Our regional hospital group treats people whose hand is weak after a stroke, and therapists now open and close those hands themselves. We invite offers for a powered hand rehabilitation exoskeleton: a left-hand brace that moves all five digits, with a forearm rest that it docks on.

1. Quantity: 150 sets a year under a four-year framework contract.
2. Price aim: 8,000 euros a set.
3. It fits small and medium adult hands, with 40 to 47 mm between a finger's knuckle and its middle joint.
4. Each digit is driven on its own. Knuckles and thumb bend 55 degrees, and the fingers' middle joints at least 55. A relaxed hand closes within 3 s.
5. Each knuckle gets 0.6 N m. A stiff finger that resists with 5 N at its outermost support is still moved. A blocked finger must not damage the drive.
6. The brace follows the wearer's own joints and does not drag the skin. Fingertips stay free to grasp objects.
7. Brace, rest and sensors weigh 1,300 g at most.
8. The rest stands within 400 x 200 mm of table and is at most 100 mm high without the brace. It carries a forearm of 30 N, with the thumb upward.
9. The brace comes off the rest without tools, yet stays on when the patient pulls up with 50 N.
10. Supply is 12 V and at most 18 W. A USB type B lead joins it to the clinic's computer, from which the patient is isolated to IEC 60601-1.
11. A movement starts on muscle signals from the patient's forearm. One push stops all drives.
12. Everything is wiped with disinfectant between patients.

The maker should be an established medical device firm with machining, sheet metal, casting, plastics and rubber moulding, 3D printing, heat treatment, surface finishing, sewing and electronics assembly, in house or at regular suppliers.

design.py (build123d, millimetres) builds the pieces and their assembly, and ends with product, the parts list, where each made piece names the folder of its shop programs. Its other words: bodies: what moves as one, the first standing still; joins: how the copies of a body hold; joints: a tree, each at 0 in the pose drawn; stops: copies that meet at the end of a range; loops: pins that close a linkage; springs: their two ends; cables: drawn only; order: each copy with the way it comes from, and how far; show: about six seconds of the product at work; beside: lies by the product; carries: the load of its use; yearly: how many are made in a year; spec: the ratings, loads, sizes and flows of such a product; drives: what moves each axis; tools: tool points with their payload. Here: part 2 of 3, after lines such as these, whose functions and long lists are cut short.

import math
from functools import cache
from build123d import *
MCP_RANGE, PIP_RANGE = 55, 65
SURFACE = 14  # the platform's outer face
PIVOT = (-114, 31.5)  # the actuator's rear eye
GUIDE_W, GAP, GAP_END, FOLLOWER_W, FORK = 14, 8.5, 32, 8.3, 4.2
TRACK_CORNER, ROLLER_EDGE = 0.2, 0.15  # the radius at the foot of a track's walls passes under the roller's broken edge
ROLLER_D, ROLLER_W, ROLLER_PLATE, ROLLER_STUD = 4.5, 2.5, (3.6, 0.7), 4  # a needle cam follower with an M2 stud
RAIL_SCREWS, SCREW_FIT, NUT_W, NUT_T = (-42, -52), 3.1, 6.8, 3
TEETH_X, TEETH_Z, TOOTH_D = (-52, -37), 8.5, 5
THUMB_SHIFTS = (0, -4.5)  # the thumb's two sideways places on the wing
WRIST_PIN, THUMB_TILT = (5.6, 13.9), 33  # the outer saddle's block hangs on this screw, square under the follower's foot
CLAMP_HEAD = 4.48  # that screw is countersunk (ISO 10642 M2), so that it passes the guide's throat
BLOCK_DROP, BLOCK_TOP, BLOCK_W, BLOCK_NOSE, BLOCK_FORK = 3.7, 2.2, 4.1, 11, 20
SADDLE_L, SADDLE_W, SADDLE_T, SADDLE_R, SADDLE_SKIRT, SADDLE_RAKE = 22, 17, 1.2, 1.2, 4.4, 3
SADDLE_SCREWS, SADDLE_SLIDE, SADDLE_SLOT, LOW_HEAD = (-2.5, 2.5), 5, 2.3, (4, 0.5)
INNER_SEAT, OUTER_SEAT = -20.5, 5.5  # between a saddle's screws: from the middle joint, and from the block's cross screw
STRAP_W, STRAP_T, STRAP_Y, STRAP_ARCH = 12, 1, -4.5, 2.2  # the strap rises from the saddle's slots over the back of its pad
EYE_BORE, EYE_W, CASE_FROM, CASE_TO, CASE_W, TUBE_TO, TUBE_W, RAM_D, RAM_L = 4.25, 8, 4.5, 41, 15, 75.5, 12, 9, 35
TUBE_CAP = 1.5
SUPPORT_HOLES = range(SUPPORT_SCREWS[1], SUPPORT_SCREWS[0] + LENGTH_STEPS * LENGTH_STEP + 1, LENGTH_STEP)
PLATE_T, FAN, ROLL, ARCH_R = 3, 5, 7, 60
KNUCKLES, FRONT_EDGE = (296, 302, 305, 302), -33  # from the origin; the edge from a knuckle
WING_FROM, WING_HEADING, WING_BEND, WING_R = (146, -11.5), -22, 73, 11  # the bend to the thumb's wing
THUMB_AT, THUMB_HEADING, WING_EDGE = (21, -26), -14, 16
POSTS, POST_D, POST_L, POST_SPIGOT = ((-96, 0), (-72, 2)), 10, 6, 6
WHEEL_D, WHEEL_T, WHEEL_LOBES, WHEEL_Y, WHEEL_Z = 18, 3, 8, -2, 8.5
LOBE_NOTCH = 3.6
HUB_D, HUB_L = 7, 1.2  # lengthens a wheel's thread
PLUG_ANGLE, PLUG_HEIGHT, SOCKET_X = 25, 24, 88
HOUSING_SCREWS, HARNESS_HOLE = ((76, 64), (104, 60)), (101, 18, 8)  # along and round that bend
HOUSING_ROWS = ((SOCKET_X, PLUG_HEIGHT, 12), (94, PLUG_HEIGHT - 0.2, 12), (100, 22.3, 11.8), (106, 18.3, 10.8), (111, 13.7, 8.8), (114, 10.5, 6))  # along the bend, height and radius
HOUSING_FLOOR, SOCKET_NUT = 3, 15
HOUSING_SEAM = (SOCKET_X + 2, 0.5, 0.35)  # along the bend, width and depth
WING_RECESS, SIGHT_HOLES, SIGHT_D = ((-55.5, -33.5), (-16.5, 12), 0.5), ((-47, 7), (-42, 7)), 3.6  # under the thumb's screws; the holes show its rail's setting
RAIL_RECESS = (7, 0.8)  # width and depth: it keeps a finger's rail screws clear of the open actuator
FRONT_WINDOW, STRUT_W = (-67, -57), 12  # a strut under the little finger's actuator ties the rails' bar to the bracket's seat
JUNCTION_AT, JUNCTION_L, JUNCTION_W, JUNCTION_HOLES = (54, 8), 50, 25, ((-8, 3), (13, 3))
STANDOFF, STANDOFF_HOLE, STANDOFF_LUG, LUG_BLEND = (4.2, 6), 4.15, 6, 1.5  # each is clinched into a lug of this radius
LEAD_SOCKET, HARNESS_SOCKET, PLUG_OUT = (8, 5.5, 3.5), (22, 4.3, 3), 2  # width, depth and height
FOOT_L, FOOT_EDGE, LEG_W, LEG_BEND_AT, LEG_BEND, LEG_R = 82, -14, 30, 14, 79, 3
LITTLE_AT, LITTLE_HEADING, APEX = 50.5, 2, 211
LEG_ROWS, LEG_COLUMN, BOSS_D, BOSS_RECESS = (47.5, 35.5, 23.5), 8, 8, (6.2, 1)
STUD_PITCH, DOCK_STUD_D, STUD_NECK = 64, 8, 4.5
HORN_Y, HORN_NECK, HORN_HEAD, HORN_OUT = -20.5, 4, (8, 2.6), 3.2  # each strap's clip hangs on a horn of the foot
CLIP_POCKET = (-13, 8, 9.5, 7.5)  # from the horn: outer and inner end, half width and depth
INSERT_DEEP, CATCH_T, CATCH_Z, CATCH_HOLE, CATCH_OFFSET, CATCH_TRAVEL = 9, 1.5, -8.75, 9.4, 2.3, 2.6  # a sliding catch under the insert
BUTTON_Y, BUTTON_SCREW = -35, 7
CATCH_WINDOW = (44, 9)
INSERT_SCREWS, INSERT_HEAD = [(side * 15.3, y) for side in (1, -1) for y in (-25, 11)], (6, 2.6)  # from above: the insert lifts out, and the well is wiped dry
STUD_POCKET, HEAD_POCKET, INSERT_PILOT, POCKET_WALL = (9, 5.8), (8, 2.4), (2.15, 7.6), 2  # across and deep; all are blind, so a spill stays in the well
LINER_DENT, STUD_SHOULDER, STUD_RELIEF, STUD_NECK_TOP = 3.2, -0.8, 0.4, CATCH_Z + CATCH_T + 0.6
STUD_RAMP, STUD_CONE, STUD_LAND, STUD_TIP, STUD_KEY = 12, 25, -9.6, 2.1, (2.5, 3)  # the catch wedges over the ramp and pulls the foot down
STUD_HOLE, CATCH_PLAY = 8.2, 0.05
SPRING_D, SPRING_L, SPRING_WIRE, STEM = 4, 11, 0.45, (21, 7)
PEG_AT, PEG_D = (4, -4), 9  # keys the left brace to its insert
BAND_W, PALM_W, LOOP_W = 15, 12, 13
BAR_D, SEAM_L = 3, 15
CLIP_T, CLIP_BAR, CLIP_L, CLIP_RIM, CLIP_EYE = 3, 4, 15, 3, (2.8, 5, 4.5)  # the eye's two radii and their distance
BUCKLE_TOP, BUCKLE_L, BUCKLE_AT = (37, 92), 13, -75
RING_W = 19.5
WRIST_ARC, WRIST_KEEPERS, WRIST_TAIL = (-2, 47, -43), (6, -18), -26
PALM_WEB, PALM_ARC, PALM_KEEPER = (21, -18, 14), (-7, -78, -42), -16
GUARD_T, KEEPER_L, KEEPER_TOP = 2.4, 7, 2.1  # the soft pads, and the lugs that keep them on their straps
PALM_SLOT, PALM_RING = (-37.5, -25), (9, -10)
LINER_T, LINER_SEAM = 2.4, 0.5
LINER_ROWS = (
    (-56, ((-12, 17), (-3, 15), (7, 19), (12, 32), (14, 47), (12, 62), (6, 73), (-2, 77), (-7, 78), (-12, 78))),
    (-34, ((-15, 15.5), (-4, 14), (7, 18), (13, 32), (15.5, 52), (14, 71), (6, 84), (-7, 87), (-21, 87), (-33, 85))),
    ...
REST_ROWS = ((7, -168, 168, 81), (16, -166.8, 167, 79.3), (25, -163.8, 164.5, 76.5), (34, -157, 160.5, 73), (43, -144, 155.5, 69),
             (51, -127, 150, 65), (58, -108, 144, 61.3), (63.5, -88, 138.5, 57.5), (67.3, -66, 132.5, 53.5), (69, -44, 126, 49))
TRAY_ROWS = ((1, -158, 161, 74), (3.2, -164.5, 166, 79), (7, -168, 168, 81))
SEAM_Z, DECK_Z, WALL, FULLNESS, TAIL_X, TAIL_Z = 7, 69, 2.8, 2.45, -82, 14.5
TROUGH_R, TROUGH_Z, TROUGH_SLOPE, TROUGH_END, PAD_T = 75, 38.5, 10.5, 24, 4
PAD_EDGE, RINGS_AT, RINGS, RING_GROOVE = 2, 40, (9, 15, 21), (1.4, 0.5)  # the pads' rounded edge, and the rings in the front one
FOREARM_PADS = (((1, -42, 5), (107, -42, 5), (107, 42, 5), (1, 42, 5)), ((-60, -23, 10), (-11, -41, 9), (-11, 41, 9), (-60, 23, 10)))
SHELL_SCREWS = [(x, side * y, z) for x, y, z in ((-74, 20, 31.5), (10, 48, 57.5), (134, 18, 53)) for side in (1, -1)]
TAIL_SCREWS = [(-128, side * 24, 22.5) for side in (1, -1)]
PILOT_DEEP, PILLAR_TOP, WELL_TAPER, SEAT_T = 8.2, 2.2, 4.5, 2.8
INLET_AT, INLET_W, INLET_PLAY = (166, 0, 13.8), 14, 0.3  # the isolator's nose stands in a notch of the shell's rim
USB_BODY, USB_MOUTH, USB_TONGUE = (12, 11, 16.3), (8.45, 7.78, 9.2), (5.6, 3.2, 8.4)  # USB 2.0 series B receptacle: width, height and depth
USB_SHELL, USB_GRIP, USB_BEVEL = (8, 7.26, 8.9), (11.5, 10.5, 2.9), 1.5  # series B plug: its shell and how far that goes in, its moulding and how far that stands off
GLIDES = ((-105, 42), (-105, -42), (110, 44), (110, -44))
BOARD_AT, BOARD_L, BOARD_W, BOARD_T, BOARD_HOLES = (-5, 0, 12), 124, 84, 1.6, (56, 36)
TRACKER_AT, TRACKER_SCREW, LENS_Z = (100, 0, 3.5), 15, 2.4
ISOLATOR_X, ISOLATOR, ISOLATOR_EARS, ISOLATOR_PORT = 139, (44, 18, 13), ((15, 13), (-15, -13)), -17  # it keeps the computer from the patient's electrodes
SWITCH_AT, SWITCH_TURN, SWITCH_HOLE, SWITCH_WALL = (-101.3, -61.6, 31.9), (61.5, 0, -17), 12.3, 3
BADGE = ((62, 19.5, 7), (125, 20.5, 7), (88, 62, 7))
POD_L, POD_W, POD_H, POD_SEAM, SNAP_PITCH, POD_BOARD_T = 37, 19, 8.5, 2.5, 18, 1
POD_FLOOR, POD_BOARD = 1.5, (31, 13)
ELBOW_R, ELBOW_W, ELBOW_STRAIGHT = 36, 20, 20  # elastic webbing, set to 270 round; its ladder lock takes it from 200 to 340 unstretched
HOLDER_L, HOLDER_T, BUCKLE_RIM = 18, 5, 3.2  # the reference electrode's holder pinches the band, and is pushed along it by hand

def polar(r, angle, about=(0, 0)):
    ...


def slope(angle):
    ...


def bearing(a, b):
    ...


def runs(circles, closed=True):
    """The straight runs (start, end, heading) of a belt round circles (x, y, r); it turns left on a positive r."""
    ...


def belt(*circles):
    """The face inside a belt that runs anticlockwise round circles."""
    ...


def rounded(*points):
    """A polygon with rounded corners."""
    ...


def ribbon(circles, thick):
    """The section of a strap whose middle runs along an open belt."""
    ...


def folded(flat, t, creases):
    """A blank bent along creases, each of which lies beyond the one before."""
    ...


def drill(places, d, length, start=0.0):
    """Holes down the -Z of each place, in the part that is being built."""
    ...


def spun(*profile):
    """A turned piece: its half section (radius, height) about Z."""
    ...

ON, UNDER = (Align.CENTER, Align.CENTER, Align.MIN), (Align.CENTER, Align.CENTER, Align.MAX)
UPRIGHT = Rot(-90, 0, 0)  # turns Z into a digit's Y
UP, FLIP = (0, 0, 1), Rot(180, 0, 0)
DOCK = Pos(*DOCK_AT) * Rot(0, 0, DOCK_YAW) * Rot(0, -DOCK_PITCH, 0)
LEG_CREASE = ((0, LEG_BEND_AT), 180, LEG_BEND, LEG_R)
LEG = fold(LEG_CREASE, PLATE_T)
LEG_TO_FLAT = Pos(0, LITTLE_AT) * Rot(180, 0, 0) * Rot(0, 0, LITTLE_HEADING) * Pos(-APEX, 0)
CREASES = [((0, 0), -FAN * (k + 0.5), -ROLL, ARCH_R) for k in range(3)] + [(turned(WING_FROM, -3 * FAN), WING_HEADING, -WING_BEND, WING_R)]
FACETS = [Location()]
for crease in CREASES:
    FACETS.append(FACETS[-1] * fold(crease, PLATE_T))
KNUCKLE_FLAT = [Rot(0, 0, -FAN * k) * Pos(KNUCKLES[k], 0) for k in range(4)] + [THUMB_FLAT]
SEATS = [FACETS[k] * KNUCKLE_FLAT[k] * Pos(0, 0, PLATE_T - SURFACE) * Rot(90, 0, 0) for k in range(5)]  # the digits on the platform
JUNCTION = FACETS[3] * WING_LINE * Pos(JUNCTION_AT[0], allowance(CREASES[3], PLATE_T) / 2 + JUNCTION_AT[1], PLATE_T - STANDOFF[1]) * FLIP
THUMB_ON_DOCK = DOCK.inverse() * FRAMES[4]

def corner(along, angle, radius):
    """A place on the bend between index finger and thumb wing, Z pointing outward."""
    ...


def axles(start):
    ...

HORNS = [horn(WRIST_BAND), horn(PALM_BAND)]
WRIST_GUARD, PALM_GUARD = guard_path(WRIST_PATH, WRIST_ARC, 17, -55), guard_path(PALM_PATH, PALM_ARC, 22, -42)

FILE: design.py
def band_pad(path, width, strap, keepers):
    """A soft guard with lugs that reach over the strap's edges; keepers: places on its middle, X outward."""
    face, top = GUARD_T / 2, (GUARD_T + STRAP_T) / 2 + KEEPER_TOP
    with BuildPart() as pad:
        extrude(ribbon(path, GUARD_T), width / 2, both=True)
        fillet(pad.faces().filter_by(Axis.Z).edges(), 1)
        for place in keepers:
            for side in (1, -1):
                lug = rounded((0.2, side * (strap / 2 + 0.4)), (0.2, side * (width / 2 - 0.2)), (top, side * (width / 2 - 0.2), 1.4), (top, side * (strap / 2 - 1.2)),
                              (face + STRAP_T + 0.2, side * (strap / 2 - 1.2)), (face + STRAP_T + 0.2, side * (strap / 2 + 0.4)))
                extrude(place * (Plane.XZ * lug), KEEPER_L / 2, both=True)
    return pad.part


def on_bow(path, angle):
    return Pos(*polar(-path[1][2], angle, path[1])) * Rot(0, 0, angle)


@cache
def make_wrist_pad():
    return band_pad(WRIST_GUARD, 25, BAND_W, [on_bow(WRIST_GUARD, angle) for angle in WRIST_KEEPERS])


@cache
def make_palm_pad():
    start, _, way = runs(PALM_GUARD, False)[0]
    return band_pad(PALM_GUARD, 19, PALM_W, [Pos(*polar(KEEPER_L, way, start)) * Rot(0, 0, way + 90), on_bow(PALM_GUARD, PALM_KEEPER)])


@cache
def make_strap_clip():
    """The horn's head passes the wide end of the eye, and the strap pulls the narrow end behind it. Y runs to the strap's bar."""
    narrow, wide, apart = CLIP_EYE
    half = BAND_W / 2 + 0.5
    with BuildPart() as clip:
        with BuildSketch(Plane.ZY):
            add(belt((0, 0, narrow + CLIP_RIM), *[(side * (half + 1), y, CLIP_RIM - 1) for side, y in ((1, CLIP_L - 4), (1, CLIP_L + 0.5), (-1, CLIP_L + 0.5), (-1, CLIP_L - 4))]))
            add(belt((0, 0, narrow), (0, apart, wide)), mode=Mode.SUBTRACT)
        extrude(amount=CLIP_T / 2, both=True)
        fillet(clip.faces().filter_by(Axis.X).edges(), 1.2)
        with Locations((0, CLIP_L - CLIP_BAR / 2 - 1.6)):
            Box(2 * CLIP_T, 10, 2 * half, align=(Align.CENTER, Align.MIN, Align.CENTER), mode=Mode.SUBTRACT)
        with Locations((0, CLIP_L)):
            Cylinder(CLIP_BAR / 2, 2 * half + 3)
    return clip.part


# ---------------------------------------------------------------- platform, bracket and liner
def on_flat(k, x, across=0.0, r=None):
    """A point of the flat, from digit k's knuckle; across is toward the thumb or the palm."""
    p = (KNUCKLE_FLAT[k] * Pos(x, -across)).position
    return (p.X, p.Y) if r is None else (p.X, p.Y, r)


def platform_blank():
    rear, (back, front), side = PIVOT[0] + 2.5, FRONT_WINDOW, STRUT_W / 2
    lugs = [tuple((FACETS[3].inverse() * JUNCTION * Pos(*p)).position)[:2] for p in JUNCTION_HOLES]
    with BuildSketch() as blank:
        add(rounded(on_flat(0, -163, -21, 12), on_flat(0, FRONT_EDGE - 3, -21, 12), *[on_flat(k, FRONT_EDGE) for k in range(4)], on_flat(3, FRONT_EDGE - 1, 19),
                    on_flat(4, -32, -35), on_flat(4, -32, WING_EDGE, 5), on_flat(4, -138, WING_EDGE, 11), on_flat(4, -142.5, -7), on_flat(3, -160)))
        a, b = on_flat(0, -151, -5), on_flat(3, -151, -2.6)  # slot along the wrist edge
        add(belt((*a, 3.2), (*b, 3.2)), mode=Mode.SUBTRACT)
        add(rounded(on_flat(0, rear, -14, 3.5), *[on_flat(k, rear) for k in range(3)], on_flat(3, rear, 6, 4), on_flat(3, -76, 7, 4), on_flat(1, -76, -4.5, 4),
                    on_flat(1, -106.5, -4, 1.5), on_flat(0, -103, -14, 3.5)), mode=Mode.SUBTRACT)
        with Locations(*lugs):
            Circle(STANDOFF_LUG)
        fillet([v for v in blank.vertices() if any(abs(math.dist((v.X, v.Y), p) - STANDOFF_LUG) < 1e-3 for p in lugs)], LUG_BLEND)
        add(rounded(*[on_flat(0, x, across, 3.5) for x, across in ((back, -14), (back, -side), (front, -side), (front, -14))]), mode=Mode.SUBTRACT)
        add(rounded(on_flat(0, back, side, 3.5), on_flat(1, -72), on_flat(3, -72, 8, 4), on_flat(3, front, 8, 4), *[on_flat(k, front) for k in (2, 1)], on_flat(0, front, side, 3.5)), mode=Mode.SUBTRACT)
        add(rounded(on_flat(4, rear, 3.5, 2), on_flat(4, -102, 3.5, 2), on_flat(4, -102, -7.5, 1.5), on_flat(4, -93, -7.5, 2), on_flat(4, -93, -19, 2), on_flat(4, rear, -14.5, 2)), mode=Mode.SUBTRACT)
        add(rounded(on_flat(4, -89.5, -7.5, 2), on_flat(4, -73, -7.5, 6), on_flat(4, -43, -24, 2.5), on_flat(4, -43, -30.5, 2.5), on_flat(4, -89.5, -19.5, 2)), mode=Mode.SUBTRACT)
        for x in (-108, -87.5, -67):  # three places for the wrist strap
            add(belt((*on_flat(4, x - 6.5, 10.7), 2.3), (*on_flat(4, x + 6.5, 10.7), 2.3)), mode=Mode.SUBTRACT)
        add(belt((*on_flat(4, PALM_SLOT[0], PALM_SLOT[1] - 6), 2), (*on_flat(4, PALM_SLOT[0], PALM_SLOT[1] + 6), 2)), mode=Mode.SUBTRACT)
    return blank.sketch


def platform_holes():
    """Place (Z outward, on the outer face), diameter and kind of each hole that is drilled after bending."""
    on = lambda k, x, z=0: SEATS[k] * Pos(x, SURFACE, z) * UPRIGHT
    outer = WING_R + PLATE_T
    return [*[(on(k, PIVOT[0] + x, z), 3, "tap") for k in range(5) for x in SUPPORT_HOLES for z in THUMB_SHIFTS[:1 + (k == 4)]],
            *[(on(k, x), SCREW_FIT, "") for k in range(4) for x in RAIL_SCREWS],
            *[(on(4, x, z + shift), 2.7, "") for x in TEETH_X for z in (TEETH_Z, -TEETH_Z) for shift in THUMB_SHIFTS],
            *[(on(4, x, z), SIGHT_D, "") for x, z in SIGHT_HOLES],
            *[(JUNCTION * Pos(*p, -STANDOFF[1]) * FLIP, STANDOFF_HOLE, "") for p in JUNCTION_HOLES],
            *[(on(4, x, z), POST_SPIGOT, "ream") for x, z in POSTS],
            *[(LEG_TO_FLAT.inverse() * Pos(x, y, -PLATE_T) * Rot(180, 0, 0), 3, "tap") for y in LEG_ROWS[:2] for x in (LEG_COLUMN, -LEG_COLUMN)],
            *[(corner(x, angle, outer), 3, "tap") for x, angle in HOUSING_SCREWS],
            (corner(*HARNESS_HOLE[:2], outer), HARNESS_HOLE[2], "")]


@cache
def make_platform():
    with BuildPart() as platform:
        add(folded(platform_blank(), PLATE_T, CREASES))  # the arch is formed in three wide bends
        add([place * Pos(0, 0, -PLATE_T - 2) * Solid.make_cylinder(d / 2, PLATE_T + 3) for place, d, _ in platform_holes()], mode=Mode.SUBTRACT)
        xs, zs, deep = WING_RECESS
        with BuildSketch(SEATS[4] * Pos(sum(xs) / 2, SURFACE - deep, sum(zs) / 2) * UPRIGHT):
            RectangleRounded(xs[1] - xs[0], zs[1] - zs[0], 3.5)
        extrude(amount=2 * deep, mode=Mode.SUBTRACT)
        wide, deep = RAIL_RECESS
        for seat in SEATS[:4]:
            with BuildSketch(seat * Pos(sum(RAIL_SCREWS) / 2, SURFACE - deep) * UPRIGHT):
                SlotCenterToCenter(RAIL_SCREWS[0] - RAIL_SCREWS[1], wide)
            extrude(amount=2 * deep, mode=Mode.SUBTRACT)
    return platform.part


def bracket_blank():
    half = [(FOOT_L / 2, FOOT_EDGE, 4), (FOOT_L / 2, 7, 4), (LEG_W / 2, 7, 2.5), (LEG_W / 2, LITTLE_AT + 4.5, 4)]
    with BuildSketch() as blank:
        add(rounded(*half, *[(-x, y, r) for x, y, r in half[::-1]]))
        (across, long), neck, root = HORN_HEAD, HORN_NECK / 2, HORN_Y - FOOT_EDGE - 2
        outline = [(root, neck), (HORN_OUT, neck, 0.4), (HORN_OUT, across / 2, 0.5), (HORN_OUT + long, across / 2, 1.5)]
        for place in HORNS:
            add(Pos(0, 0, -PLATE_T / 2) * place * rounded(*outline, *[(p[0], -p[1], *p[2:]) for p in outline[::-1]]))
        with Locations((0, PEG_AT[1])):
            RectangleRounded(30, PEG_D + 0.6, 4, mode=Mode.SUBTRACT)
    return blank.sketch


def bracket_holes():
    return [*[(LEG * Pos(x, y, PLATE_T), BOSS_D + 0.1, "") for y in LEG_ROWS for x in (LEG_COLUMN, -LEG_COLUMN)],
            *[(Pos(x, 0, PLATE_T), 4, "tap") for x in (STUD_PITCH / 2, -STUD_PITCH / 2)]]


@cache
def make_side_bracket():
    with BuildPart() as bracket:
        add(folded(bracket_blank(), PLATE_T, [LEG_CREASE]))
        for place, d, _ in bracket_holes():
            drill([place], d, PLATE_T + 1, 0.5)
    return bracket.part


@cache
def make_bracket_boss():
    """Locates the bracket's leg and clamps it; z = 0 is the leg's inner face."""
    r = BOSS_D / 2
    return spun((1.7, -2.8), (r - 0.3, -2.8), (r, -2.5), (r, 0), (5.3, 0), (5.3, 0.7), (5, 1), (BOSS_RECESS[0] / 2, 1), (BOSS_RECESS[0] / 2, -BOSS_RECESS[1]), (1.7, -BOSS_RECESS[1]))


STUD_TOP, STUD_END = WHEEL_Z + WHEEL_T + LINER_DENT, STUD_LAND - (DOCK_STUD_D / 2 - STUD_TIP) / slope(STUD_CONE)


def stud_ramp(r):
    """The height of the stud's ramp; the catch lies on it at the edge of its hole."""
    return CATCH_Z - (r - CATCH_HOLE / 2 + CATCH_OFFSET) * slope(STUD_RAMP)


@cache
def make_docking_stud():
    """Its M4 end passes foot, lock nut and lobed wheel into the liner; a key in its tip sets it snug under the catch. z = 0 is the foot's underside."""
    r, neck = DOCK_STUD_D / 2, STUD_NECK / 2
    with BuildPart() as stud:
        add(spun((0, STUD_END), (STUD_TIP, STUD_END), (r, STUD_LAND), (r, stud_ramp(r)), (neck, stud_ramp(neck)), (neck, STUD_NECK_TOP), (r, STUD_NECK_TOP), (r, STUD_SHOULDER),
                 (1.55, STUD_SHOULDER), (1.55, STUD_RELIEF), (2, STUD_RELIEF), (2, STUD_TOP - 0.5), (1.5, STUD_TOP), (0, STUD_TOP)))
        with BuildSketch(Plane.XY.offset(STUD_END)):
            RegularPolygon(STUD_KEY[0] / 2, 6, major_radius=False)
        extrude(amount=STUD_KEY[1], mode=Mode.SUBTRACT)
        drill([Pos(0, 0, STUD_END) * FLIP], STUD_KEY[0] + 0.05, STUD_KEY[1] + 0.8)  # pilot, with room for the broach's chips
    return stud.part


@cache
def make_lobed_wheel():
    with BuildPart() as wheel:
        with BuildSketch():
            Circle(WHEEL_D / 2)
            with PolarLocations(WHEEL_D / 2 + 0.2, WHEEL_LOBES):
                Circle(LOBE_NOTCH / 2, mode=Mode.SUBTRACT)
            fillet(vertices(), 0.8)
        extrude(amount=WHEEL_T)
        Cylinder(HUB_D / 2, WHEEL_T + HUB_L, align=ON)
        Cylinder(2, WHEEL_T + HUB_L, align=ON, mode=Mode.SUBTRACT)
    return wheel.part

@cache
def make_liner_post():
    r = POST_SPIGOT / 2 + 0.015
    return spun((2, -POST_L), (POST_D / 2 - 0.4, -POST_L), (POST_D / 2, 0.4 - POST_L), (POST_D / 2, 0), (r, 0), (r, PLATE_T - 0.4), (r - 0.3, PLATE_T - 0.1), (2, PLATE_T - 0.1))


def liner_section(x, points):
    ways = [bearing(points[max(k - 1, 0)], points[min(k + 1, len(points) - 1)]) for k in range(len(points))]
    inner = [polar(LINER_T, way + 90, p) for p, way in zip(points, ways)]
    at = lambda p: Vector(x, *p)
    rims = []
    for k, turn in ((0, 180), (-1, 0)):  # two beads, with the seam between them
        way, across = ways[k] + turn, ways[k] + 90
        notch = polar(LINER_T / 2 - LINER_SEAM, way, polar(LINER_T / 2, across, points[k]))
        rims += [Edge.make_three_point_arc(at(face), at(polar(LINER_T / 2 - 0.3, way, polar(LINER_T * share, across, points[k]))), at(notch)) for face, share in ((points[k], 0.25), (inner[k], 0.75))]
    return Wire([Edge.make_spline([at(p) for p in points]), *rims[2:], Edge.make_spline([at(p) for p in inner[::-1]]), *rims[1::-1]])


LINER_SEATS = [*[Pos(x, 0, WHEEL_Z + WHEEL_T) * Rot(180, 0, 0) for x in (STUD_PITCH / 2, -STUD_PITCH / 2)], *[THUMB_ON_DOCK * Pos(x, WHEEL_Y, z) * UPRIGHT for x, z in POSTS]]


@cache
def make_liner():
    """In the dock's frame."""
    with BuildPart() as liner:
        add(Solid.make_loft([liner_section(*row) for row in LINER_ROWS]))
        with BuildSketch(Plane.XY.offset(90)):  # the notch for the thumb's web, and the end of the thumb's tongue
            add(rounded((90, 1), (40, 1, 10), (20, -4, 6), (20, -22, 6), (37, -27, 6), (31, -54, 6), (20, -70), (90, -70)))
        extrude(amount=70, mode=Mode.SUBTRACT)
        with BuildSketch(Plane.XZ):  # the edge along the knuckles
            add(rounded((90, 0), (90, 140), (48, 140), (62, 112, 8), (73, 75, 100), (75, 12, 4), (64, 0)))
        extrude(amount=30, both=True, mode=Mode.SUBTRACT)
        with BuildSketch(THUMB_ON_DOCK * Pos(0, 0, 9)):  # scalloped rib beside the wheels
            add(rounded((-99, -9.2), (-55, -9), (-60, -2.6, 1.5), (-99, -2.6, 1.5)))
            with Locations((-91, -2), (-82, -2), (-74, -2), (-66, -2)):
                Circle(2.4, mode=Mode.SUBTRACT)
        extrude(amount=2.5)
        for seat, deep in zip(LINER_SEATS, (4.4, 4.4, 5.6, 6)):
            with Locations(seat):
                Cylinder(5.5, deep, align=UNDER)
        drill(LINER_SEATS, 4.6, LINER_DENT + 0.5)
    return liner.part


def bullet(rows, wall=0.0):
    return Solid.make_loft([Plane.YZ.offset(x) * belt((0, z, r - wall), (wall - r - 0.3, -3, 0), (r + 0.3 - wall, -3, 0)).outer_wire() for x, z, r in rows])


@cache
def make_socket_housing():
    """About the axis of the platform's bend; Z runs out through the plug's axis."""
    outer = WING_R + PLATE_T
    screws = [Pos(x, 0) * Rot(angle - PLUG_ANGLE, 0, 0) * Pos(0, 0, outer + HOUSING_FLOOR) for x, angle in HOUSING_SCREWS]
    with BuildPart() as housing:
        add(bullet(HOUSING_ROWS))
        x, wide, deep = HOUSING_SEAM
        collar = lambda more, wall: bullet([(x + end, *HOUSING_ROWS[0][1:]) for end in (-more, wide + more)], wall)
        add(collar(0, -1).cut(collar(1, deep)), mode=Mode.SUBTRACT)
        add(bullet([(SOCKET_X + 3, PLUG_HEIGHT, 12), *HOUSING_ROWS[1:4], (109.5, 14.6, 9.4)], 1.8), mode=Mode.SUBTRACT)
        with Locations(*[(SOCKET_X + 2.9, side * (SOCKET_NUT / 2 + 1.85), PLUG_HEIGHT - 2) for side in (1, -1)]):  # cheeks that hold the socket's nut
            Box(2.5, 3.4, 12, align=(Align.MIN, Align.CENTER, Align.CENTER))
        with BuildSketch(screws[0]):  # rear tongue
            add(rounded((-5, -5.5, 5), (15, -5.5), (15, 5.5), (-5, 5.5, 5)))
        extrude(amount=-6)
        with Locations(screws[1]):
            Cylinder(4, 6, align=UNDER)
        drill(screws[1:], 6.2, 12, 12)
        drill(screws, 3.4, 8)
        drill([Pos(SOCKET_X, 0, PLUG_HEIGHT) * Rot(0, -90, 0)], 13.3, 4, 0.5)
        with BuildSketch(Plane.YZ.offset(60)):  # it sits on the platform's bend
            add(belt((0, 0, outer), (*polar(60, 180 + WING_BEND - PLUG_ANGLE, polar(outer, 90 + WING_BEND - PLUG_ANGLE)), 0), (*polar(60, -PLUG_ANGLE, polar(outer, 90 - PLUG_ANGLE)), 0)))
        extrude(amount=70, mode=Mode.SUBTRACT)
    return housing.part


# ---------------------------------------------------------------- forearm rest
def plan(z, rear, front, half):
    """An outline of the rest: an oval with full ends."""
    power = lambda v: math.copysign(abs(v) ** (2 / FULLNESS), v)
    turns = [math.radians(a - 4 * math.sin(math.radians(4 * a))) for a in range(90, 450, 10)]
    return Wire([Edge.make_spline([((front + rear) / 2 + (front - rear) / 2 * power(round(math.cos(t), 9)), half * power(round(math.sin(t), 9)), z) for t in turns], periodic=True)])


@cache
def hull(inset=0.0, drop=0.0):
    """The rest's upper body, or that body less a skin."""
    rows = [(z - drop * (z - SEAM_Z) / (DECK_Z - SEAM_Z), a + inset, b - inset, w - inset) for z, a, b, w in REST_ROWS]
    if inset:
        rows[0] = (SEAM_Z - 1, *rows[0][1:])
    return Solid.make_loft([plan(*row) for row in rows])


TROUGH = Pos(TAIL_X, 0, TROUGH_Z) * Rot(0, -TROUGH_SLOPE, 0)  # X runs along its bottom


def trough(more=0.0):
    """The hollow for the forearm."""
    bore = TROUGH * Solid.make_cylinder(TROUGH_R + more, 260, Plane((-110, 0, TROUGH_R), x_dir=(0, 0, 1), z_dir=(1, 0, 0)))
    return bore.split(Plane((TROUGH_END + more, 0, DECK_Z), z_dir=(-1, 0, slope(3))))


def tail_room(gap=0.0, low=TAIL_Z):
    """What the tail cover takes of the body; the seam leans for draft."""
    x = lambda z: TAIL_X - gap + (z - TAIL_Z) * slope(2)
    return Solid.extrude(Pos(0, 100) * (Plane.XZ * rounded((-200, low), (x(low), low), (x(100), 100), (-200, 100))), (0, -200, 0))


def post(x, y, z, d, length):
    """A drafted boss from its free end at z: upward, or downward if the length is negative."""
    return Solid.make_cone(d / 2, d / 2 + abs(length) * slope(1), abs(length), Plane((x, y, z), z_dir=(0, 0, length)))


def roof_bosses(places):
    """Screw bosses that hang from the roof; the pilot holes are cored up to the wall."""
    return [post(*p, 5.6, 16).intersect(hull(1.9, 1.3)).solid().cut(trough(1.4), Solid.make_cone(1.2, 1.1, PILOT_DEEP, Plane(p))) for p in places]


GROMMET = Pos(REST_ROWS[0][1] - 0.3, 0, TAIL_Z) * Rot(0, -88, 0)
INLET = Pos(*INLET_AT) * Rot(0, 90, 0)
SWITCH = Pos(*SWITCH_AT) * Rot(0, 0, SWITCH_TURN[2]) * Rot(SWITCH_TURN[0], 0, 0)


def insert_outline(more=0.0):
    return rounded(*[(x * (44 + more), y + (more if y > 0 else -more), 13 + more) for x, y in ((-1, -44), (1, -44), (1, 16), (-1, 16))])


def well(more, top=8):
    """The dock's insert, grown all round and below; its sides taper enough for the shell's mould."""
    return Solid.make_loft([Pos(0, 0, z) * insert_outline(more + z * slope(WELL_TAPER)).outer_wire() for z in (-INSERT_DEEP - more * (more > 1), top)])


def grommet_seat(start, end, r=7.4):
    """The flat wall that the trunk's strain relief is trapped in, or the room behind it."""
    return GROMMET * Solid.extrude(Pos(0, 0, -start) * belt((0, 0, r), (-9, r + 0.6, 0), (-9, -r - 0.6, 0)), (0, 0, start - end))


def grommet_hole():
    return GROMMET * Solid.make_cylinder(5.6, 8, Plane((0, 0, -7)))


def above(z):
    return Solid.make_box(400, 200, 100, Plane((-200, -100, z)))


def inlet_notch():
    """Open at the rim, and drafted all round: the core forms it, and the tray brings the socket up into it."""
    half, high = INLET_W / 2 + INLET_PLAY, INLET_AT[2] + ISOLATOR[2] / 2 + INLET_PLAY
    with BuildPart() as notch:
        with BuildSketch(Plane(origin=(INLET_AT[0] - 2.5, 0, high))):
            RectangleRounded(8, 2 * half, 0.5)
        extrude(amount=SEAM_Z - high - 1, taper=-3)
    return notch.part


def under_insert(x, y):
    return tuple((DOCK * Pos(x, y, -INSERT_DEEP)).position)


def well_pockets(wall=0.0):
    """Blind pockets in the well's floor for the studs, the catch's screws and the insert's screws; with a wall, the cups that close them."""
    kinds = ((STUD_POCKET, [(side * STUD_PITCH / 2, 0) for side in (1, -1)]), (HEAD_POCKET, [(side * BUTTON_SCREW, BUTTON_Y + CATCH_TRAVEL / 2) for side in (1, -1)]), (INSERT_PILOT, INSERT_SCREWS))
    return [post(x, y, z - deep - wall, across + 2 * wall, deep + wall + (-0.8 if wall else 0.8)) for (across, deep), spots in kinds for x, y, z in (under_insert(*p) for p in spots)]


INSERT_SEATS = [Pos(under_insert(*p)) * Pos(0, 0, INSERT_DEEP - INSERT_HEAD[1]) for p in INSERT_SCREWS]  # upright, like their cored holes


@cache
def make_rest_shell():
    with BuildPart() as shell:
        add(hull())
        with BuildSketch(Plane.XZ):  # the sunk panels in its flanks
            add(rounded((TAIL_X - 5, 17), (52, 25, 14), (35, 75), (TAIL_X - 5, 75)))
        panel = extrude(amount=90, both=True, mode=Mode.PRIVATE)
        add(panel.cut(hull(1.1, -0.6)), mode=Mode.SUBTRACT)
        add(trough(), mode=Mode.SUBTRACT)
        add(hull(WALL, 2.5).cut(trough(WALL), DOCK * well(WALL, 9)), mode=Mode.SUBTRACT)
        add(grommet_seat(0, SEAT_T).intersect(above(SEAM_Z)).solid())
        add([tail_room(), grommet_seat(SEAT_T, 7, 7.2), grommet_hole(), DOCK * well(0.3)], mode=Mode.SUBTRACT)
        add(roof_bosses(SHELL_SCREWS))
        add(well_pockets(POCKET_WALL))
        add([*well_pockets(), inlet_notch()], mode=Mode.SUBTRACT)
    return shell.part


@cache
def tail_moulding():
    with BuildPart() as cover:
        add(hull())
        add(trough(), mode=Mode.SUBTRACT)
        add(hull(WALL, 2.5).cut(trough(WALL)), mode=Mode.SUBTRACT)
        add(grommet_seat(0, SEAT_T))
        add(tail_room(0.3), mode=Mode.INTERSECT)
        add([grommet_seat(SEAT_T, 7, 7.2), grommet_hole()], mode=Mode.SUBTRACT)
        add(roof_bosses(TAIL_SCREWS))
        with Locations(SWITCH):  # flat seats for the stop switch and its nut
            with Locations((0, 0, -SWITCH_WALL)):
                Cone(8.3, 12.3, 4 * slope(24), align=ON)
            Cone(8.3, 12.3, 4 * slope(24), align=ON, mode=Mode.SUBTRACT)
    return cover.part


@cache
def make_tail_cover():
    with BuildPart() as cover:
        add(tail_moulding())
        drill([SWITCH], SWITCH_HOLE, 5, 1)
    return cover.part


def board_holes():
    return [(x * BOARD_HOLES[0], y * BOARD_HOLES[1]) for x in (1, -1) for y in (1, -1)]


BOARD_POSTS = [(BOARD_AT[0] + x, y) for x, y in board_holes()] + [(TRACKER_AT[0], y) for y in (TRACKER_SCREW, -TRACKER_SCREW)]
BOARD_POSTS += [(ISOLATOR_X + x, y) for x, y in ISOLATOR_EARS]


@cache
def make_rest_tray():
    floor, inside = TRAY_ROWS[0][0], TRACKER_AT[2]
    edge = lambda z, inset: plan(z, TRAY_ROWS[-1][1] + inset, TRAY_ROWS[-1][2] - inset, TRAY_ROWS[-1][3] - inset)
    with BuildPart() as tray:
        add(Solid.make_loft([plan(*row) for row in TRAY_ROWS]))
        add(Solid.make_loft([edge(SEAM_Z - 1, 3.5), edge(SEAM_Z + 2, 3.7)]))  # lip inside the shell
        add(Solid.make_loft([edge(inside, 6.5), edge(SEAM_Z - 1, 5), edge(SEAM_Z + 3, 4.8)], True), mode=Mode.SUBTRACT)
        with Locations(*[(x, 0, SEAM_Z) for x in TRAY_ROWS[-1][1:3]]):
            Box(24, 22, 4, align=ON, mode=Mode.SUBTRACT)
        with BuildSketch(Plane.XY.offset(inside)):  # ribs
            with GridLocations(0, 56, 1, 2):
                Rectangle(220, 1.5)
            with GridLocations(44, 0, 4, 1):
                Rectangle(1.5, 128)
        extrude(amount=2.8)
        for x, y, z in SHELL_SCREWS + TAIL_SCREWS:  # hollow pillars reach up to the roof's bosses
            add(post(x, y, z, 9.6, floor + 1 - z))
            add(post(x, y, z - PILLAR_TOP, 6.2, -z), mode=Mode.SUBTRACT)
        drill([Pos(*p) for p in SHELL_SCREWS + TAIL_SCREWS], 3.3, PILLAR_TOP + 1)
        for x, y in BOARD_POSTS:
            add(post(x, y, BOARD_AT[2], 6, floor + 1 - BOARD_AT[2]))
        drill([Pos(*p, BOARD_AT[2]) for p in BOARD_POSTS], 2.3, BOARD_AT[2] - inside)
        with BuildSketch():  # the tracker's window
            with Locations(TRACKER_AT[:2]):
                SlotOverall(14, 9)
        extrude(amount=6, mode=Mode.SUBTRACT)
        drill([Pos(*p, floor + 0.5) for p in GLIDES], 16.4, 1)
        drill([Pos(*p, floor + 3) for p in GLIDES], 6, 3)
    return tray.part


def forearm_pad(k):
    """In the trough's frame."""
    with BuildPart() as pad:
        with BuildSketch(Plane.YZ):
            with Locations((0, TROUGH_R)):
                Circle(TROUGH_R)
                Circle(TROUGH_R - PAD_T, mode=Mode.SUBTRACT)
        extrude(amount=120, both=True)
        extrude(rounded(*FOREARM_PADS[k]), 30, both=True, mode=Mode.INTERSECT)
        top = pad.faces().sort_by(SortBy.AREA)[-2:].sort_by(Axis.Z)[-1]
        fillet(top.edges(), PAD_EDGE)
    return pad.part


@cache
def make_front_pad():
    wide, deep = RING_GROOVE
    with BuildPart() as grooves:
        with BuildSketch(Plane(origin=(RINGS_AT, 0, 0))):
            for r in RINGS[::-1]:
                Circle(r + wide / 2)
                Circle(r - wide / 2, mode=Mode.SUBTRACT)
        extrude(amount=3 * PAD_T)
        with Locations(Pos(RINGS_AT, 0, TROUGH_R) * Rot(0, 90, 0)):
            Cylinder(TROUGH_R - PAD_T + deep, 3 * RINGS[-1], rotation=(0, 0, 180), mode=Mode.INTERSECT)
    with BuildPart() as pad:
        add(forearm_pad(0))
        add(grooves.part, mode=Mode.SUBTRACT)
    return pad.part


@cache
def make_rear_pad():
    return forearm_pad(1)


@cache
def make_badge_plate():
    """A blank plaque on the rest's flank."""
    with BuildPart() as badge:
        with BuildSketch(Plane.XZ):
            add(rounded(*BADGE))
        extrude(amount=90)
        add(hull(-0.9), mode=Mode.INTERSECT)
        add(hull(), mode=Mode.SUBTRACT)
    return badge.part


def catch_outline(more=0.0, travel=0.0):
    """The dock's catch, or the room that it slides in."""
    half = [(12 + more, BUTTON_Y - 5 - more, 2), (12 + more, -12 - more, 2), (39 + more, -12 - more, 3), (39 + more, 5 + more + travel, 3)]
    return rounded(*half, *[(-x, y, r) for x, y, r in half[::-1]])


SPRING_AT = Pos(0, BUTTON_Y + STEM[1] / 2, -4.6) * UPRIGHT


def hump(x0, x1, height):
    """A low pad with sloping sides on the dock's palm edge."""
    face = lambda z, k: Pos(0, 0, z) * rounded((x0 + k, -43 + k, 3), (x1 - k, -43 + k, 3), (x1 - k, -31 - k / 3, 2), (x0 + k, -31 - k / 3, 2))
    return Solid.make_loft([face(0, 0).outer_wire(), face(height, height * 0.8).outer_wire()])


@cache
def make_dock_insert():
    """The left-hand insert, in the dock's frame."""
    with BuildPart() as insert:
        add(well(0, 0))
        chamfer(insert.edges().group_by(Axis.Z)[-1], 1.5)
        with Locations(PEG_AT):
            Cylinder(PEG_D / 2, 10.5, align=ON)
        fillet(insert.edges().group_by(Axis.Z)[-1], 1.2)
        add(Pos(0, 1.2, -1) * hump(19, 36, 3.4))
        extrude(Pos(0, 0, -INSERT_DEEP) * catch_outline(0.4, CATCH_TRAVEL), INSERT_DEEP + CATCH_Z + CATCH_T + CATCH_PLAY, mode=Mode.SUBTRACT)
        studs = [Pos(x, 0) for x in (STUD_PITCH / 2, -STUD_PITCH / 2)]
        drill(studs, STUD_HOLE, 12)
        with Locations(*studs):
            Cone(STUD_HOLE / 2, STUD_HOLE / 2 + 0.8, 0.8, align=UNDER, mode=Mode.SUBTRACT)
        with Locations((0, BUTTON_Y + CATCH_TRAVEL / 2)):
            Box(STEM[0] + 0.8, STEM[1] + CATCH_TRAVEL, 20, mode=Mode.SUBTRACT)
        with Locations((0, BUTTON_Y + STEM[1] / 2, -2.3)):
            Box(SPRING_D + 0.6, SPRING_L, 8, align=(Align.CENTER, Align.MIN, Align.MAX), mode=Mode.SUBTRACT)
        seats = [DOCK.inverse() * seat for seat in INSERT_SEATS]
        drill(seats, 3.3, INSERT_DEEP)
        drill(seats, INSERT_HEAD[0], 2 * INSERT_HEAD[1], 2 * INSERT_HEAD[1])
        outer, inner, half, deep = CLIP_POCKET
        with BuildSketch(*[Pos(0, 0, -PLATE_T / 2) * place for place in HORNS]):  # room to unhook the straps' clips
            with Locations((-(outer + inner) / 2, 0)):
                RectangleRounded(inner - outer, 2 * half, 3)
        extrude(amount=deep, both=True, mode=Mode.SUBTRACT)
    return insert.part


@cache
def make_dock_catch():
    with BuildPart() as catch:
        with BuildSketch():
            add(catch_outline())
            with Locations(*[(x, -CATCH_OFFSET) for x in (STUD_PITCH / 2, -STUD_PITCH / 2)]):
                Circle(CATCH_HOLE / 2, mode=Mode.SUBTRACT)
            with Locations(*[(x, BUTTON_Y) for x in (BUTTON_SCREW, -BUTTON_SCREW)]):
                Circle(1.25, mode=Mode.SUBTRACT)
            with Locations((0, -CATCH_OFFSET)):
                SlotOverall(*CATCH_WINDOW, mode=Mode.SUBTRACT)
        extrude(amount=CATCH_T)
    return catch.part


@cache
def make_release_button():
    foot = CATCH_Z + CATCH_T
    with BuildPart() as button:
        add(Pos(0, 0, 0.5) * hump(-17, 18, 3.6))
        with Locations((0, BUTTON_Y, foot)):
            Box(*STEM, 1 - foot, align=ON)
        drill([Pos(x, BUTTON_Y, foot + 6.5) for x in (BUTTON_SCREW, -BUTTON_SCREW)], 1.7, 6.5)
    return button.part


@cache
def make_catch_spring():
    with BuildPart() as spring:
        Cylinder(SPRING_D / 2, SPRING_L, align=ON)
        Cylinder(SPRING_D / 2 - SPRING_WIRE, SPRING_L, align=ON, mode=Mode.SUBTRACT)
    return spring.part


@cache
def make_controller_board():
    with BuildPart() as board:
        with BuildSketch():
            RectangleRounded(BOARD_L, BOARD_W, 3)
            with Locations(*board_holes()):
                Circle(1.6, mode=Mode.SUBTRACT)
        extrude(amount=BOARD_T)
    return board.part


@cache
def make_junction_board():
    with BuildPart() as board:
        with BuildSketch():
            RectangleRounded(JUNCTION_L, JUNCTION_W, 1)
            with Locations(*JUNCTION_HOLES):
                Circle(1.6, mode=Mode.SUBTRACT)
        extrude(amount=BOARD_T)
    return board.part


# ---------------------------------------------------------------- muscle sensors
POD_LEAD = Pos(-POD_L / 2, 0, 4.6) * Rot(0, -90, 0)


@cache
def make_pod_base():
    with BuildPart() as base:
        with BuildSketch():
            SlotOverall(POD_L, POD_W)
        extrude(amount=POD_SEAM)
        fillet(base.edges().group_by(Axis.Z)[0], 1.5)
        with BuildSketch(Plane.XY.offset(POD_FLOOR)):
            SlotOverall(POD_BOARD[0] + 0.6, POD_BOARD[1] + 0.6)
        extrude(amount=2, mode=Mode.SUBTRACT)
        drill([Pos(x, 0, 2) for x in (SNAP_PITCH / 2, -SNAP_PITCH / 2)], 1.8, 3)
    return base.part


@cache
def make_pod_cap():
    with BuildPart() as cap:
        with BuildSketch(Plane.XY.offset(POD_SEAM)):
            SlotOverall(POD_L, POD_W)
        extrude(amount=POD_H - POD_SEAM)
        fillet(cap.edges().group_by(Axis.Z)[-1], 4)
        with BuildSketch(Plane.XY.offset(POD_SEAM)):
            SlotOverall(POD_BOARD[0] + 0.6, POD_BOARD[1] + 0.6)
        extrude(amount=POD_H - POD_SEAM - 1.8, mode=Mode.SUBTRACT)
        with BuildSketch(Plane.XY.offset(POD_H)):  # recess for the muscle's label
            SlotOverall(26, 9)
        extrude(amount=-0.3, mode=Mode.SUBTRACT)
        drill([POD_LEAD], 2.2, 4, 0.5)
    return cap.part


@cache
def make_sensor_board():
    with BuildPart() as board:
        with BuildSketch():
            SlotOverall(*POD_BOARD)
            with GridLocations(SNAP_PITCH, 0, 2, 1):
                Circle(0.8, mode=Mode.SUBTRACT)
        extrude(amount=POD_BOARD_T)
    return board.part


# ---------------------------------------------------------------- bought parts
def screw(d, length, head, high, key):
    """A socket screw; the face under its head is at z = 0."""
    top = [(head / 2, high * 0.2), (head * 0.4, high * 0.7, high), (key * 0.65, high)]
    with BuildPart() as piece:
        add(spun((0, -length), (d * 0.38, -length), (d / 2, d * 0.12 - length), (d / 2, 0), (head / 2, 0), *top, (0, high)))
        with BuildSketch(Plane.XY.offset(high)):
            RegularPolygon(key / 2, 6, major_radius=False)
        extrude(amount=-0.6 * high, mode=Mode.SUBTRACT)
    return piece.part


def button_screw(d, length):
    return screw(d, length, *{2: (3.5, 1.3, 1.3), 2.5: (4.7, 1.4, 1.5), 3: (5.7, 1.65, 2)}[d])


def low_screw(length):
    """An M2 screw with a wafer head; its socket reaches into the shank."""
    head, high = LOW_HEAD
    with BuildPart() as piece:
        add(spun((0, -length), (0.76, -length), (1, 0.24 - length), (1, 0), (head / 2, 0), (head / 2, high - 0.15), (head / 2 - 0.15, high), (0, high)))
        with BuildSketch(Plane.XY.offset(high)):
            RegularPolygon(0.65, 6, major_radius=False)
        extrude(amount=-1, mode=Mode.SUBTRACT)
    return piece.part


def make_clamp_screw():
    """A countersunk M2 socket screw; the top of its head is at z = 0."""
    r, length = CLAMP_HEAD / 2, 8
    with BuildPart() as piece:
        add(spun((0, -length), (0.76, -length), (1, 0.24 - length), (1, 1 - r), (r, 0), (0, 0)))
        with BuildSketch():
            RegularPolygon(0.65, 6, major_radius=False)
        extrude(amount=-0.8, mode=Mode.SUBTRACT)
    return piece.part


def tapping_screw(d, length):
    head, high = {2.2: (4.2, 1.8), 2.9: (5.5, 2.4)}[d]
    with BuildPart() as piece:
        add(spun((0, -length), (d * 0.1, -length), (d / 2, 0.8 * d - length), (d / 2, 0), (head / 2, 0), (head / 2, high * 0.58), (head * 0.33, high), (0, high)))
        with Locations(Pos(0, 0, high), Pos(0, 0, high) * Rot(0, 0, 90)):
            Box(head * 0.5, head * 0.11, high, mode=Mode.SUBTRACT)
    return piece.part


def ring(d, bore, high):
    return spun((bore / 2, 0), (d / 2, 0), (d / 2, high), (bore / 2, high))


def set_screw(d, length):
    with BuildPart() as piece:
        add(spun((0, -length), (d * 0.38, -length), (d / 2, d * 0.12 - length), (d / 2, 0), (0, 0)))
        with BuildSketch():
            RegularPolygon(d / 4, 6, major_radius=False)
        extrude(amount=-0.6 * d, mode=Mode.SUBTRACT)
    return piece.part


def make_roller():
    """Side plate, roller and head; its stud points down from z = 0."""
    (plate, low), r, edge = ROLLER_PLATE, ROLLER_D / 2, ROLLER_EDGE
    high = low + ROLLER_W
    with BuildPart() as roller:
        add(spun((0, -ROLLER_STUD), (0.76, -ROLLER_STUD), (1, 0.24 - ROLLER_STUD), (1, 0), (plate / 2, 0), (plate / 2, low), (r - edge, low), (r, low + edge),
                 (r, high - edge), (r - edge, high), (plate / 2, high), (plate * 0.38, high + 0.8, 1.2), (0, high + 0.8)))
        with BuildSketch(Plane.XY.offset(high + 0.8)):
            RegularPolygon(0.45, 6, major_radius=False)
        extrude(amount=-1, mode=Mode.SUBTRACT)
    return roller.part


def keyed(size, more=0.0):
    """The mating end of a small wire-to-board plug, with two bevels for its key; it points to -Y."""
    w, low, high = size[0] / 2 - 0.6 + more, 0.45 - more, size[2] - 0.45 + more
    section = rounded((-w, low), (w, low), (w, high - 0.7), (w - 0.7, high), (0.7 - w, high), (-w, high - 0.7))
    return Solid.extrude(Pos(0, PLUG_OUT) * (Plane.XZ * section), (0, 1.2 - size[1] - PLUG_OUT, 0))


def board_socket(size):
    """Its mouth is at y = 0."""
    with BuildPart() as socket:
        Box(*size, align=(Align.CENTER, Align.MAX, Align.MIN))
        add(keyed(size), mode=Mode.SUBTRACT)
    return socket.part


def board_plug(size):
    with BuildPart() as plug:
        add(keyed(size, 0.01))
    return plug.part


def make_actuator_case():
    with BuildPart() as case:
        with BuildSketch():
            add(rounded((CASE_FROM, -11, 1), (33, -11, 1), (33, -7.2, 1), (CASE_TO, -7.2, 0.6), (CASE_TO, 7, 0.6), (CASE_FROM, 7, 1)))
        extrude(amount=CASE_W / 2, both=True)
        chamfer(case.faces().filter_by(Axis.Z).edges(), 0.5)
        with BuildSketch():
            add(belt((0, 0, 4), (CASE_FROM + 1, -4, 0), (CASE_FROM + 1, 4, 0)))
            Circle(EYE_BORE / 2, mode=Mode.SUBTRACT)
        extrude(amount=EYE_W / 2, both=True)
        screws = [Pos(x, y, CASE_W / 2) for x, y in ((6.8, 4.8), (32, 4.8), (30.8, -8.8), (6.8, -8.8))]
        drill(screws, 2.4, 0.7)
        with Locations(*[p * Pos(0, 0, -0.7) for p in screws]):
            Cone(1, 0.8, 0.6, align=ON)
        with Locations(*[p * Rot(0, 0, turn) for p in screws for turn in (0, 90)]):
            Box(1.1, 0.3, 0.4, align=UNDER, mode=Mode.SUBTRACT)
    return case.part


def make_actuator_tube():
    with BuildPart() as tube_:
        with BuildSketch(Plane.YZ.offset(CASE_TO)):
            RectangleRounded(TUBE_W, TUBE_W, 1)
            Circle(RAM_D / 2 + 0.04, mode=Mode.SUBTRACT)
        extrude(amount=TUBE_TO - TUBE_CAP - CASE_TO)
        drill([Pos(70.5, 0, TUBE_W / 2), Pos(70.5, 0, -TUBE_W / 2) * Rot(180, 0, 0)], 3.2, 0.8)
    return tube_.part


def make_actuator_cap():
    with BuildPart() as cap:
        with BuildSketch(Plane.YZ.offset(TUBE_TO - TUBE_CAP)):
            RectangleRounded(TUBE_W + 0.2, TUBE_W + 0.2, 1.1)
            Circle(RAM_D / 2 + 0.04, mode=Mode.SUBTRACT)
        extrude(amount=TUBE_CAP)
    return cap.part


def make_actuator_rod():
    """Its end face is at z = 0."""
    return spun((0, -RAM_L), (RAM_D / 2, -RAM_L), (RAM_D / 2, -0.3), (RAM_D / 2 - 0.3, 0), (1.5, 0), (1.5, -8), (0, -8))


def knurl(r, z, length, count):
    with Locations((0, 0, z)):
        with PolarLocations(r, count):
            Box(0.7, 0.6, length, align=ON, mode=Mode.SUBTRACT)


def make_round_socket():
    return spun((0, -7.5), (6.5, -7.5), (6.5, 0), (8.5, 0), (8.5, 1.5), (7.5, 1.5), (7.5, 7.5), (0, 7.5))


def make_round_plug():
    with BuildPart() as plug:
        add(spun((7.5, 2), (8.8, 2), (9.2, 2.4), (9.2, 12.6), (8.3, 13), (8.7, 14), (8.7, 43), (0, 43), (0, 7.5), (7.5, 7.5)))
        knurl(9.2, 5.5, 6.5, 24)
    return plug.part


def make_plug_cap():
    with BuildPart() as cap:
        add(spun((0, 43), (9.5, 43), (9.5, 53, 1.5), (0, 53)))
        knurl(9.5, 43, 8, 16)
    return cap.part


def make_buckle(width):
    """A ladder lock; its upper bar is on the Z axis."""
    with BuildPart() as buckle:
        with Locations((0, 0), (BUCKLE_L, 0)):
            Cylinder(BAR_D / 2, width + 3)
        for z in (width / 2 + BUCKLE_RIM - 2.5, -width / 2 - BUCKLE_RIM):
            extrude(Pos(0, 0, z) * belt((-0.5, 0, 2.4), (BUCKLE_L + 1, 0, 2.8)), 2.5)
    return buckle.part


def make_strap_ring():
    with BuildPart() as piece:
        with BuildSketch(Plane.XZ):
            RectangleRounded(RING_W + BAR_D, RING_W + BAR_D, 4.5)
            RectangleRounded(RING_W - BAR_D, RING_W - BAR_D, 1.5, mode=Mode.SUBTRACT)
        extrude(amount=BAR_D / 2, both=True)
        fillet(piece.faces().filter_by(Axis.Y).edges(), BAR_D / 2 - 0.03)
    return piece.part


def make_strain_relief():
    return spun((4.5, -5), (7, -5), (7, -SEAT_T - 0.1), (5.5, -SEAT_T - 0.1), (5.5, 0.1), (7, 0.1), (7, 1.2), (5.6, 3), (4.5, 3))


def make_grommet():
    """z = 0 is the platform's outer face."""
    r, under = HARNESS_HOLE[2] / 2, -PLATE_T - 1.15  # its lower flange clears the bend
    return spun((2.7, under - 1), (r + 1, under - 1), (r + 1, under), (r, under), (r, 0), (r + 1, 0), (r + 1, 1), (2.7, 1))


def usb_outline(size):
    """-X is its bevelled side."""
    w, h = size[0] / 2, size[1] / 2
    return rounded((h, -w, 0.6), (h, w, 0.6), (USB_BEVEL - h, w), (-h, w - USB_BEVEL), (-h, USB_BEVEL - w), (USB_BEVEL - h, -w))


def make_inlet():
    """The isolator's USB-B receptacle; its face is at z = 0."""
    with BuildPart() as inlet:
        Box(USB_BODY[1], USB_BODY[0], USB_BODY[2], align=UNDER)
        extrude(usb_outline(USB_MOUTH), -USB_MOUTH[2], mode=Mode.SUBTRACT)
        with Locations((0, 0, -USB_MOUTH[2])):
            Box(USB_TONGUE[1], USB_TONGUE[0], USB_TONGUE[2], align=ON)
    return inlet.part


def make_inlet_plug():
    """Its contacts grip the receptacle's tongue."""
    wide, high, clear = USB_GRIP
    with BuildPart() as plug:
        extrude(Pos(0, 0, clear) * usb_outline(USB_SHELL), -USB_SHELL[2] - clear)
        Box(USB_TONGUE[1] - 0.02, USB_TONGUE[0] - 0.02, USB_SHELL[2], align=UNDER, mode=Mode.SUBTRACT)
        with BuildSketch(Plane.XY.offset(clear)):
            RectangleRounded(high, wide, 2)
        extrude(amount=8 - clear)
        add(spun((0, 8), (4.2, 8), (3.2, 16), (0, 16)))
        for z in (9, 11.2, 13.4):
            with Locations((0, 0, z)):
                add(ring(10, 5.4, 0.9), mode=Mode.SUBTRACT)
    return plug.part

def make_stop_switch():
    return spun((0, -20), (5, -20), (5, -9), (6, -9), (6, 0), (8, 0), (8, 1.2, 0.6), (6.4, 1.2), (6.4, 0.6), (6, 0.6), (6, 1.2), (0, 1.2))


def nut(across, bore, high):
    with BuildPart() as piece:
        with BuildSketch():
            RegularPolygon(across / 2, 6, major_radius=False)
            Circle(bore / 2, mode=Mode.SUBTRACT)
        extrude(amount=high)
    return piece.part


def make_tracker():
    """Lens, sensor and carrier board; the board's underside is at z = 0."""
    with BuildPart() as tracker:
        with BuildSketch():
            RectangleRounded(26, 2 * TRACKER_SCREW + 8, 2)
            with GridLocations(0, 2 * TRACKER_SCREW, 1, 2):
                Circle(1.6, mode=Mode.SUBTRACT)
        extrude(amount=BOARD_T)
        Box(20, 16, 5, align=UNDER)
        Box(16, 10, 5, align=ON)
        with BuildSketch():
            SlotOverall(12.5, 7.5)
        extrude(amount=LENS_Z - BOARD_AT[2])
    return tracker.part


def make_isolator():
    """A potted case with the receptacle in its nose, and a keyed four-way socket for the controller; z = 0 is the underside of its two ears."""
    long, wide, high = ISOLATOR
    face = Pos(INLET_AT[0] - ISOLATOR_X, 0, INLET_AT[2] - BOARD_AT[2])
    with BuildPart() as isolator:
        with BuildSketch():
            for x, y in ISOLATOR_EARS:
                SlotCenterPoint((x, y / 2), (x, y), 8)
            with Locations(*ISOLATOR_EARS):
                Circle(1.6, mode=Mode.SUBTRACT)
        extrude(amount=BOARD_T)
        with BuildSketch(Plane.XY.offset(face.position.Z)):
            RectangleRounded(long, wide, 2)
            Rectangle(face.position.X, INLET_W, align=(Align.MIN, Align.CENTER))
        extrude(amount=high / 2, both=True)
        with Locations(face):
            Box(USB_BODY[2], *USB_BODY[:2], align=(Align.MAX, Align.CENTER, Align.CENTER), mode=Mode.SUBTRACT)
        with Locations((ISOLATOR_PORT, 0, face.position.Z + high / 2)):
            Box(3.6, 9, 4.5, align=UNDER, mode=Mode.SUBTRACT)
            with Locations((2, 0)):
                Box(1, 3, 4.5, align=UNDER, mode=Mode.SUBTRACT)
    return isolator.part


def make_snap():
    """A socket for the 4 mm stud of a skin electrode."""
    return spun((0, -0.6), (2, -0.6), (2, -2), (4.4, -2), (5, -1.4), (5, 0), (0.75, 0), (0.75, 3.2), (0, 3.2))


def make_splitter():
    with BuildPart() as body:
        with BuildSketch():
            add(rounded((0, -7, 3), (28, -10, 3), (28, 10, 3), (0, 7, 3)))
        extrude(amount=12)
        fillet(body.faces().filter_by(Axis.Z).edges(), 2.5)
    return body.part


def make_electrode_holder():
    """About the band that runs through it along X; Z points away from the skin."""
    with BuildPart() as holder:
        Box(HOLDER_L, ELBOW_W + 2 * BUCKLE_RIM, HOLDER_T)
        fillet(holder.edges().filter_by(Axis.Z), 2.5)
        chamfer(holder.faces().filter_by(Axis.Z).edges(), 0.5)
        Box(2 * HOLDER_L, ELBOW_W + 0.4, STRAP_T - 0.2, mode=Mode.SUBTRACT)
    return holder.part


def make_electrode():
    """The plate on the holder's skin side."""
    with BuildPart() as plate:
        with BuildSketch(Plane.XY.offset(-HOLDER_T / 2)):
            RectangleRounded(HOLDER_L - 3, ELBOW_W, 3)
        extrude(amount=-0.6)
    return plate.part


def make_lead_snap():
    """The moulded end of the grey lead, snapped on the holder's back."""
    with BuildPart() as snap:
        with BuildSketch(Plane.XY.offset(HOLDER_T / 2)):
            add(belt((0, 0, 5.5), (11, 0, 2)))
        extrude(amount=4.5)
        fillet(snap.edges().group_by(Axis.Z)[-1], 1.5)
    return snap.part


def make_glide():
    return spun((0, -2.2), (2.7, -2.2), (3.1, -1.6), (3.1, -1.3), (2.8, -1.3), (3.1, -0.7), (3.1, -0.4), (2.8, -0.4), (2.8, 0), (8, 0), (8, 1.5, 0.8), (0, 1.5))


# ---------------------------------------------------------------- where everything goes, and in which order
places, bodies, joins, joints, loops, stops, drives, tools, cables = {}, {"frame": []}, [], [], [], [], [], [], []


def point(frame, *p):
    return [round(v, 3) for v in (frame * Pos(*p)).position]


def heading(frame, *v):
    return [round(b - a, 5) for a, b in zip(frame.position, (frame * Pos(*v)).position)]


def fit(piece, place, body="frame"):
    """Places a copy on a body, and gives its name."""
    places.setdefault(piece, []).append(place)
    bodies.setdefault(body, []).append(f"{piece}-{len(places[piece])}")
    return bodies[body][-1]


def put(names, frame=None, way=UP, travel=20, **more):
    step = {"put": [names] if isinstance(names, str) else list(names), **more}
    return step if frame is None else {**step, "from": heading(frame, *way), "travel": travel}


def fit_all(piece, spots, body="frame", travel=12):
    """A step that brings copies in along their own Z."""
    return put([fit(piece, p, body) for p in spots], spots[0], UP, travel)


def both_sides(piece, frame, spots, z, body, travel=10):
    return [fit_all(piece, [frame * Pos(*p) * side * Pos(0, 0, z) for p in spots], body, travel) for side in (Location(), FLIP)]


def slid_in(piece, frame, spots, body):
    return fit_all(piece, [frame * Pos(*p) for p in spots], body, 16)


def rollers(frame, start, body):
    """Each pair of rollers screws into its axle and clamps the follower, whose faces set their width."""
    return [slid_in("Axle", frame, axles(start), body), *both_sides("Roller", frame, axles(start), FOLLOWER_W / 2, body)]


def strap_seat(seat, slid, screws, strap, body, kind="Saddle"):
    """Saddle, pad and strap; seat lies between the screws on the saddle's top, and the saddle is slid so far forward on them."""
    frame = seat * Pos(slid, 0)
    under = frame * Pos(0, -SADDLE_T) * UPRIGHT
    saddle, pad, loop = fit(kind, under, body), fit("Finger pad", under, body), fit(strap, frame * Pos(0, STRAP_Y) * Rot(0, 90, 0), body)
    joins.extend([[pad, saddle, "glue"], [loop, saddle, "tie"]])  # the strap runs through two slots and closes on itself by hook and loop
    threaded.append(loop)
    return [put(saddle, under, (0, 0, -1), 12), fit_all(screws, [under * Pos(x - slid, 0) * FLIP for x in SADDLE_SCREWS], body), put(pad, under, (0, 0, -1), 12)]


def finger_end(frame, tilt, slid, strap, body, kind="Saddle"):
    at = frame * Pos(*WRIST_PIN) * Rot(0, 0, tilt)
    return [put(fit("Saddle block", at, body), at, (0, -1, 0), 14), fit_all("Clamp screw", [at * Pos(0, 0, FOLLOWER_W / 2)], body),
            *strap_seat(at * Pos(OUTER_SEAT, -BLOCK_DROP), slid, "Low screw M2x4", strap, body, kind)]


def hinge(name, on, moves, frame, at, span):
    joints.append({"name": name, "type": "hinge", "on": on, "moves": moves, "at": point(frame, *at), "axis": heading(frame, 0, 0, -1), "range": [round(v, 2) for v in span]})


def swing(angle, pose):
    """How far a link turns each way from the pose, over a digit's travel."""
    turns = [(angle(pose) - angle(MCP_RANGE * k / 22) + 180) % 360 - 180 for k in range(23)]
    return min(turns) - 0.3, max(turns) + 0.3
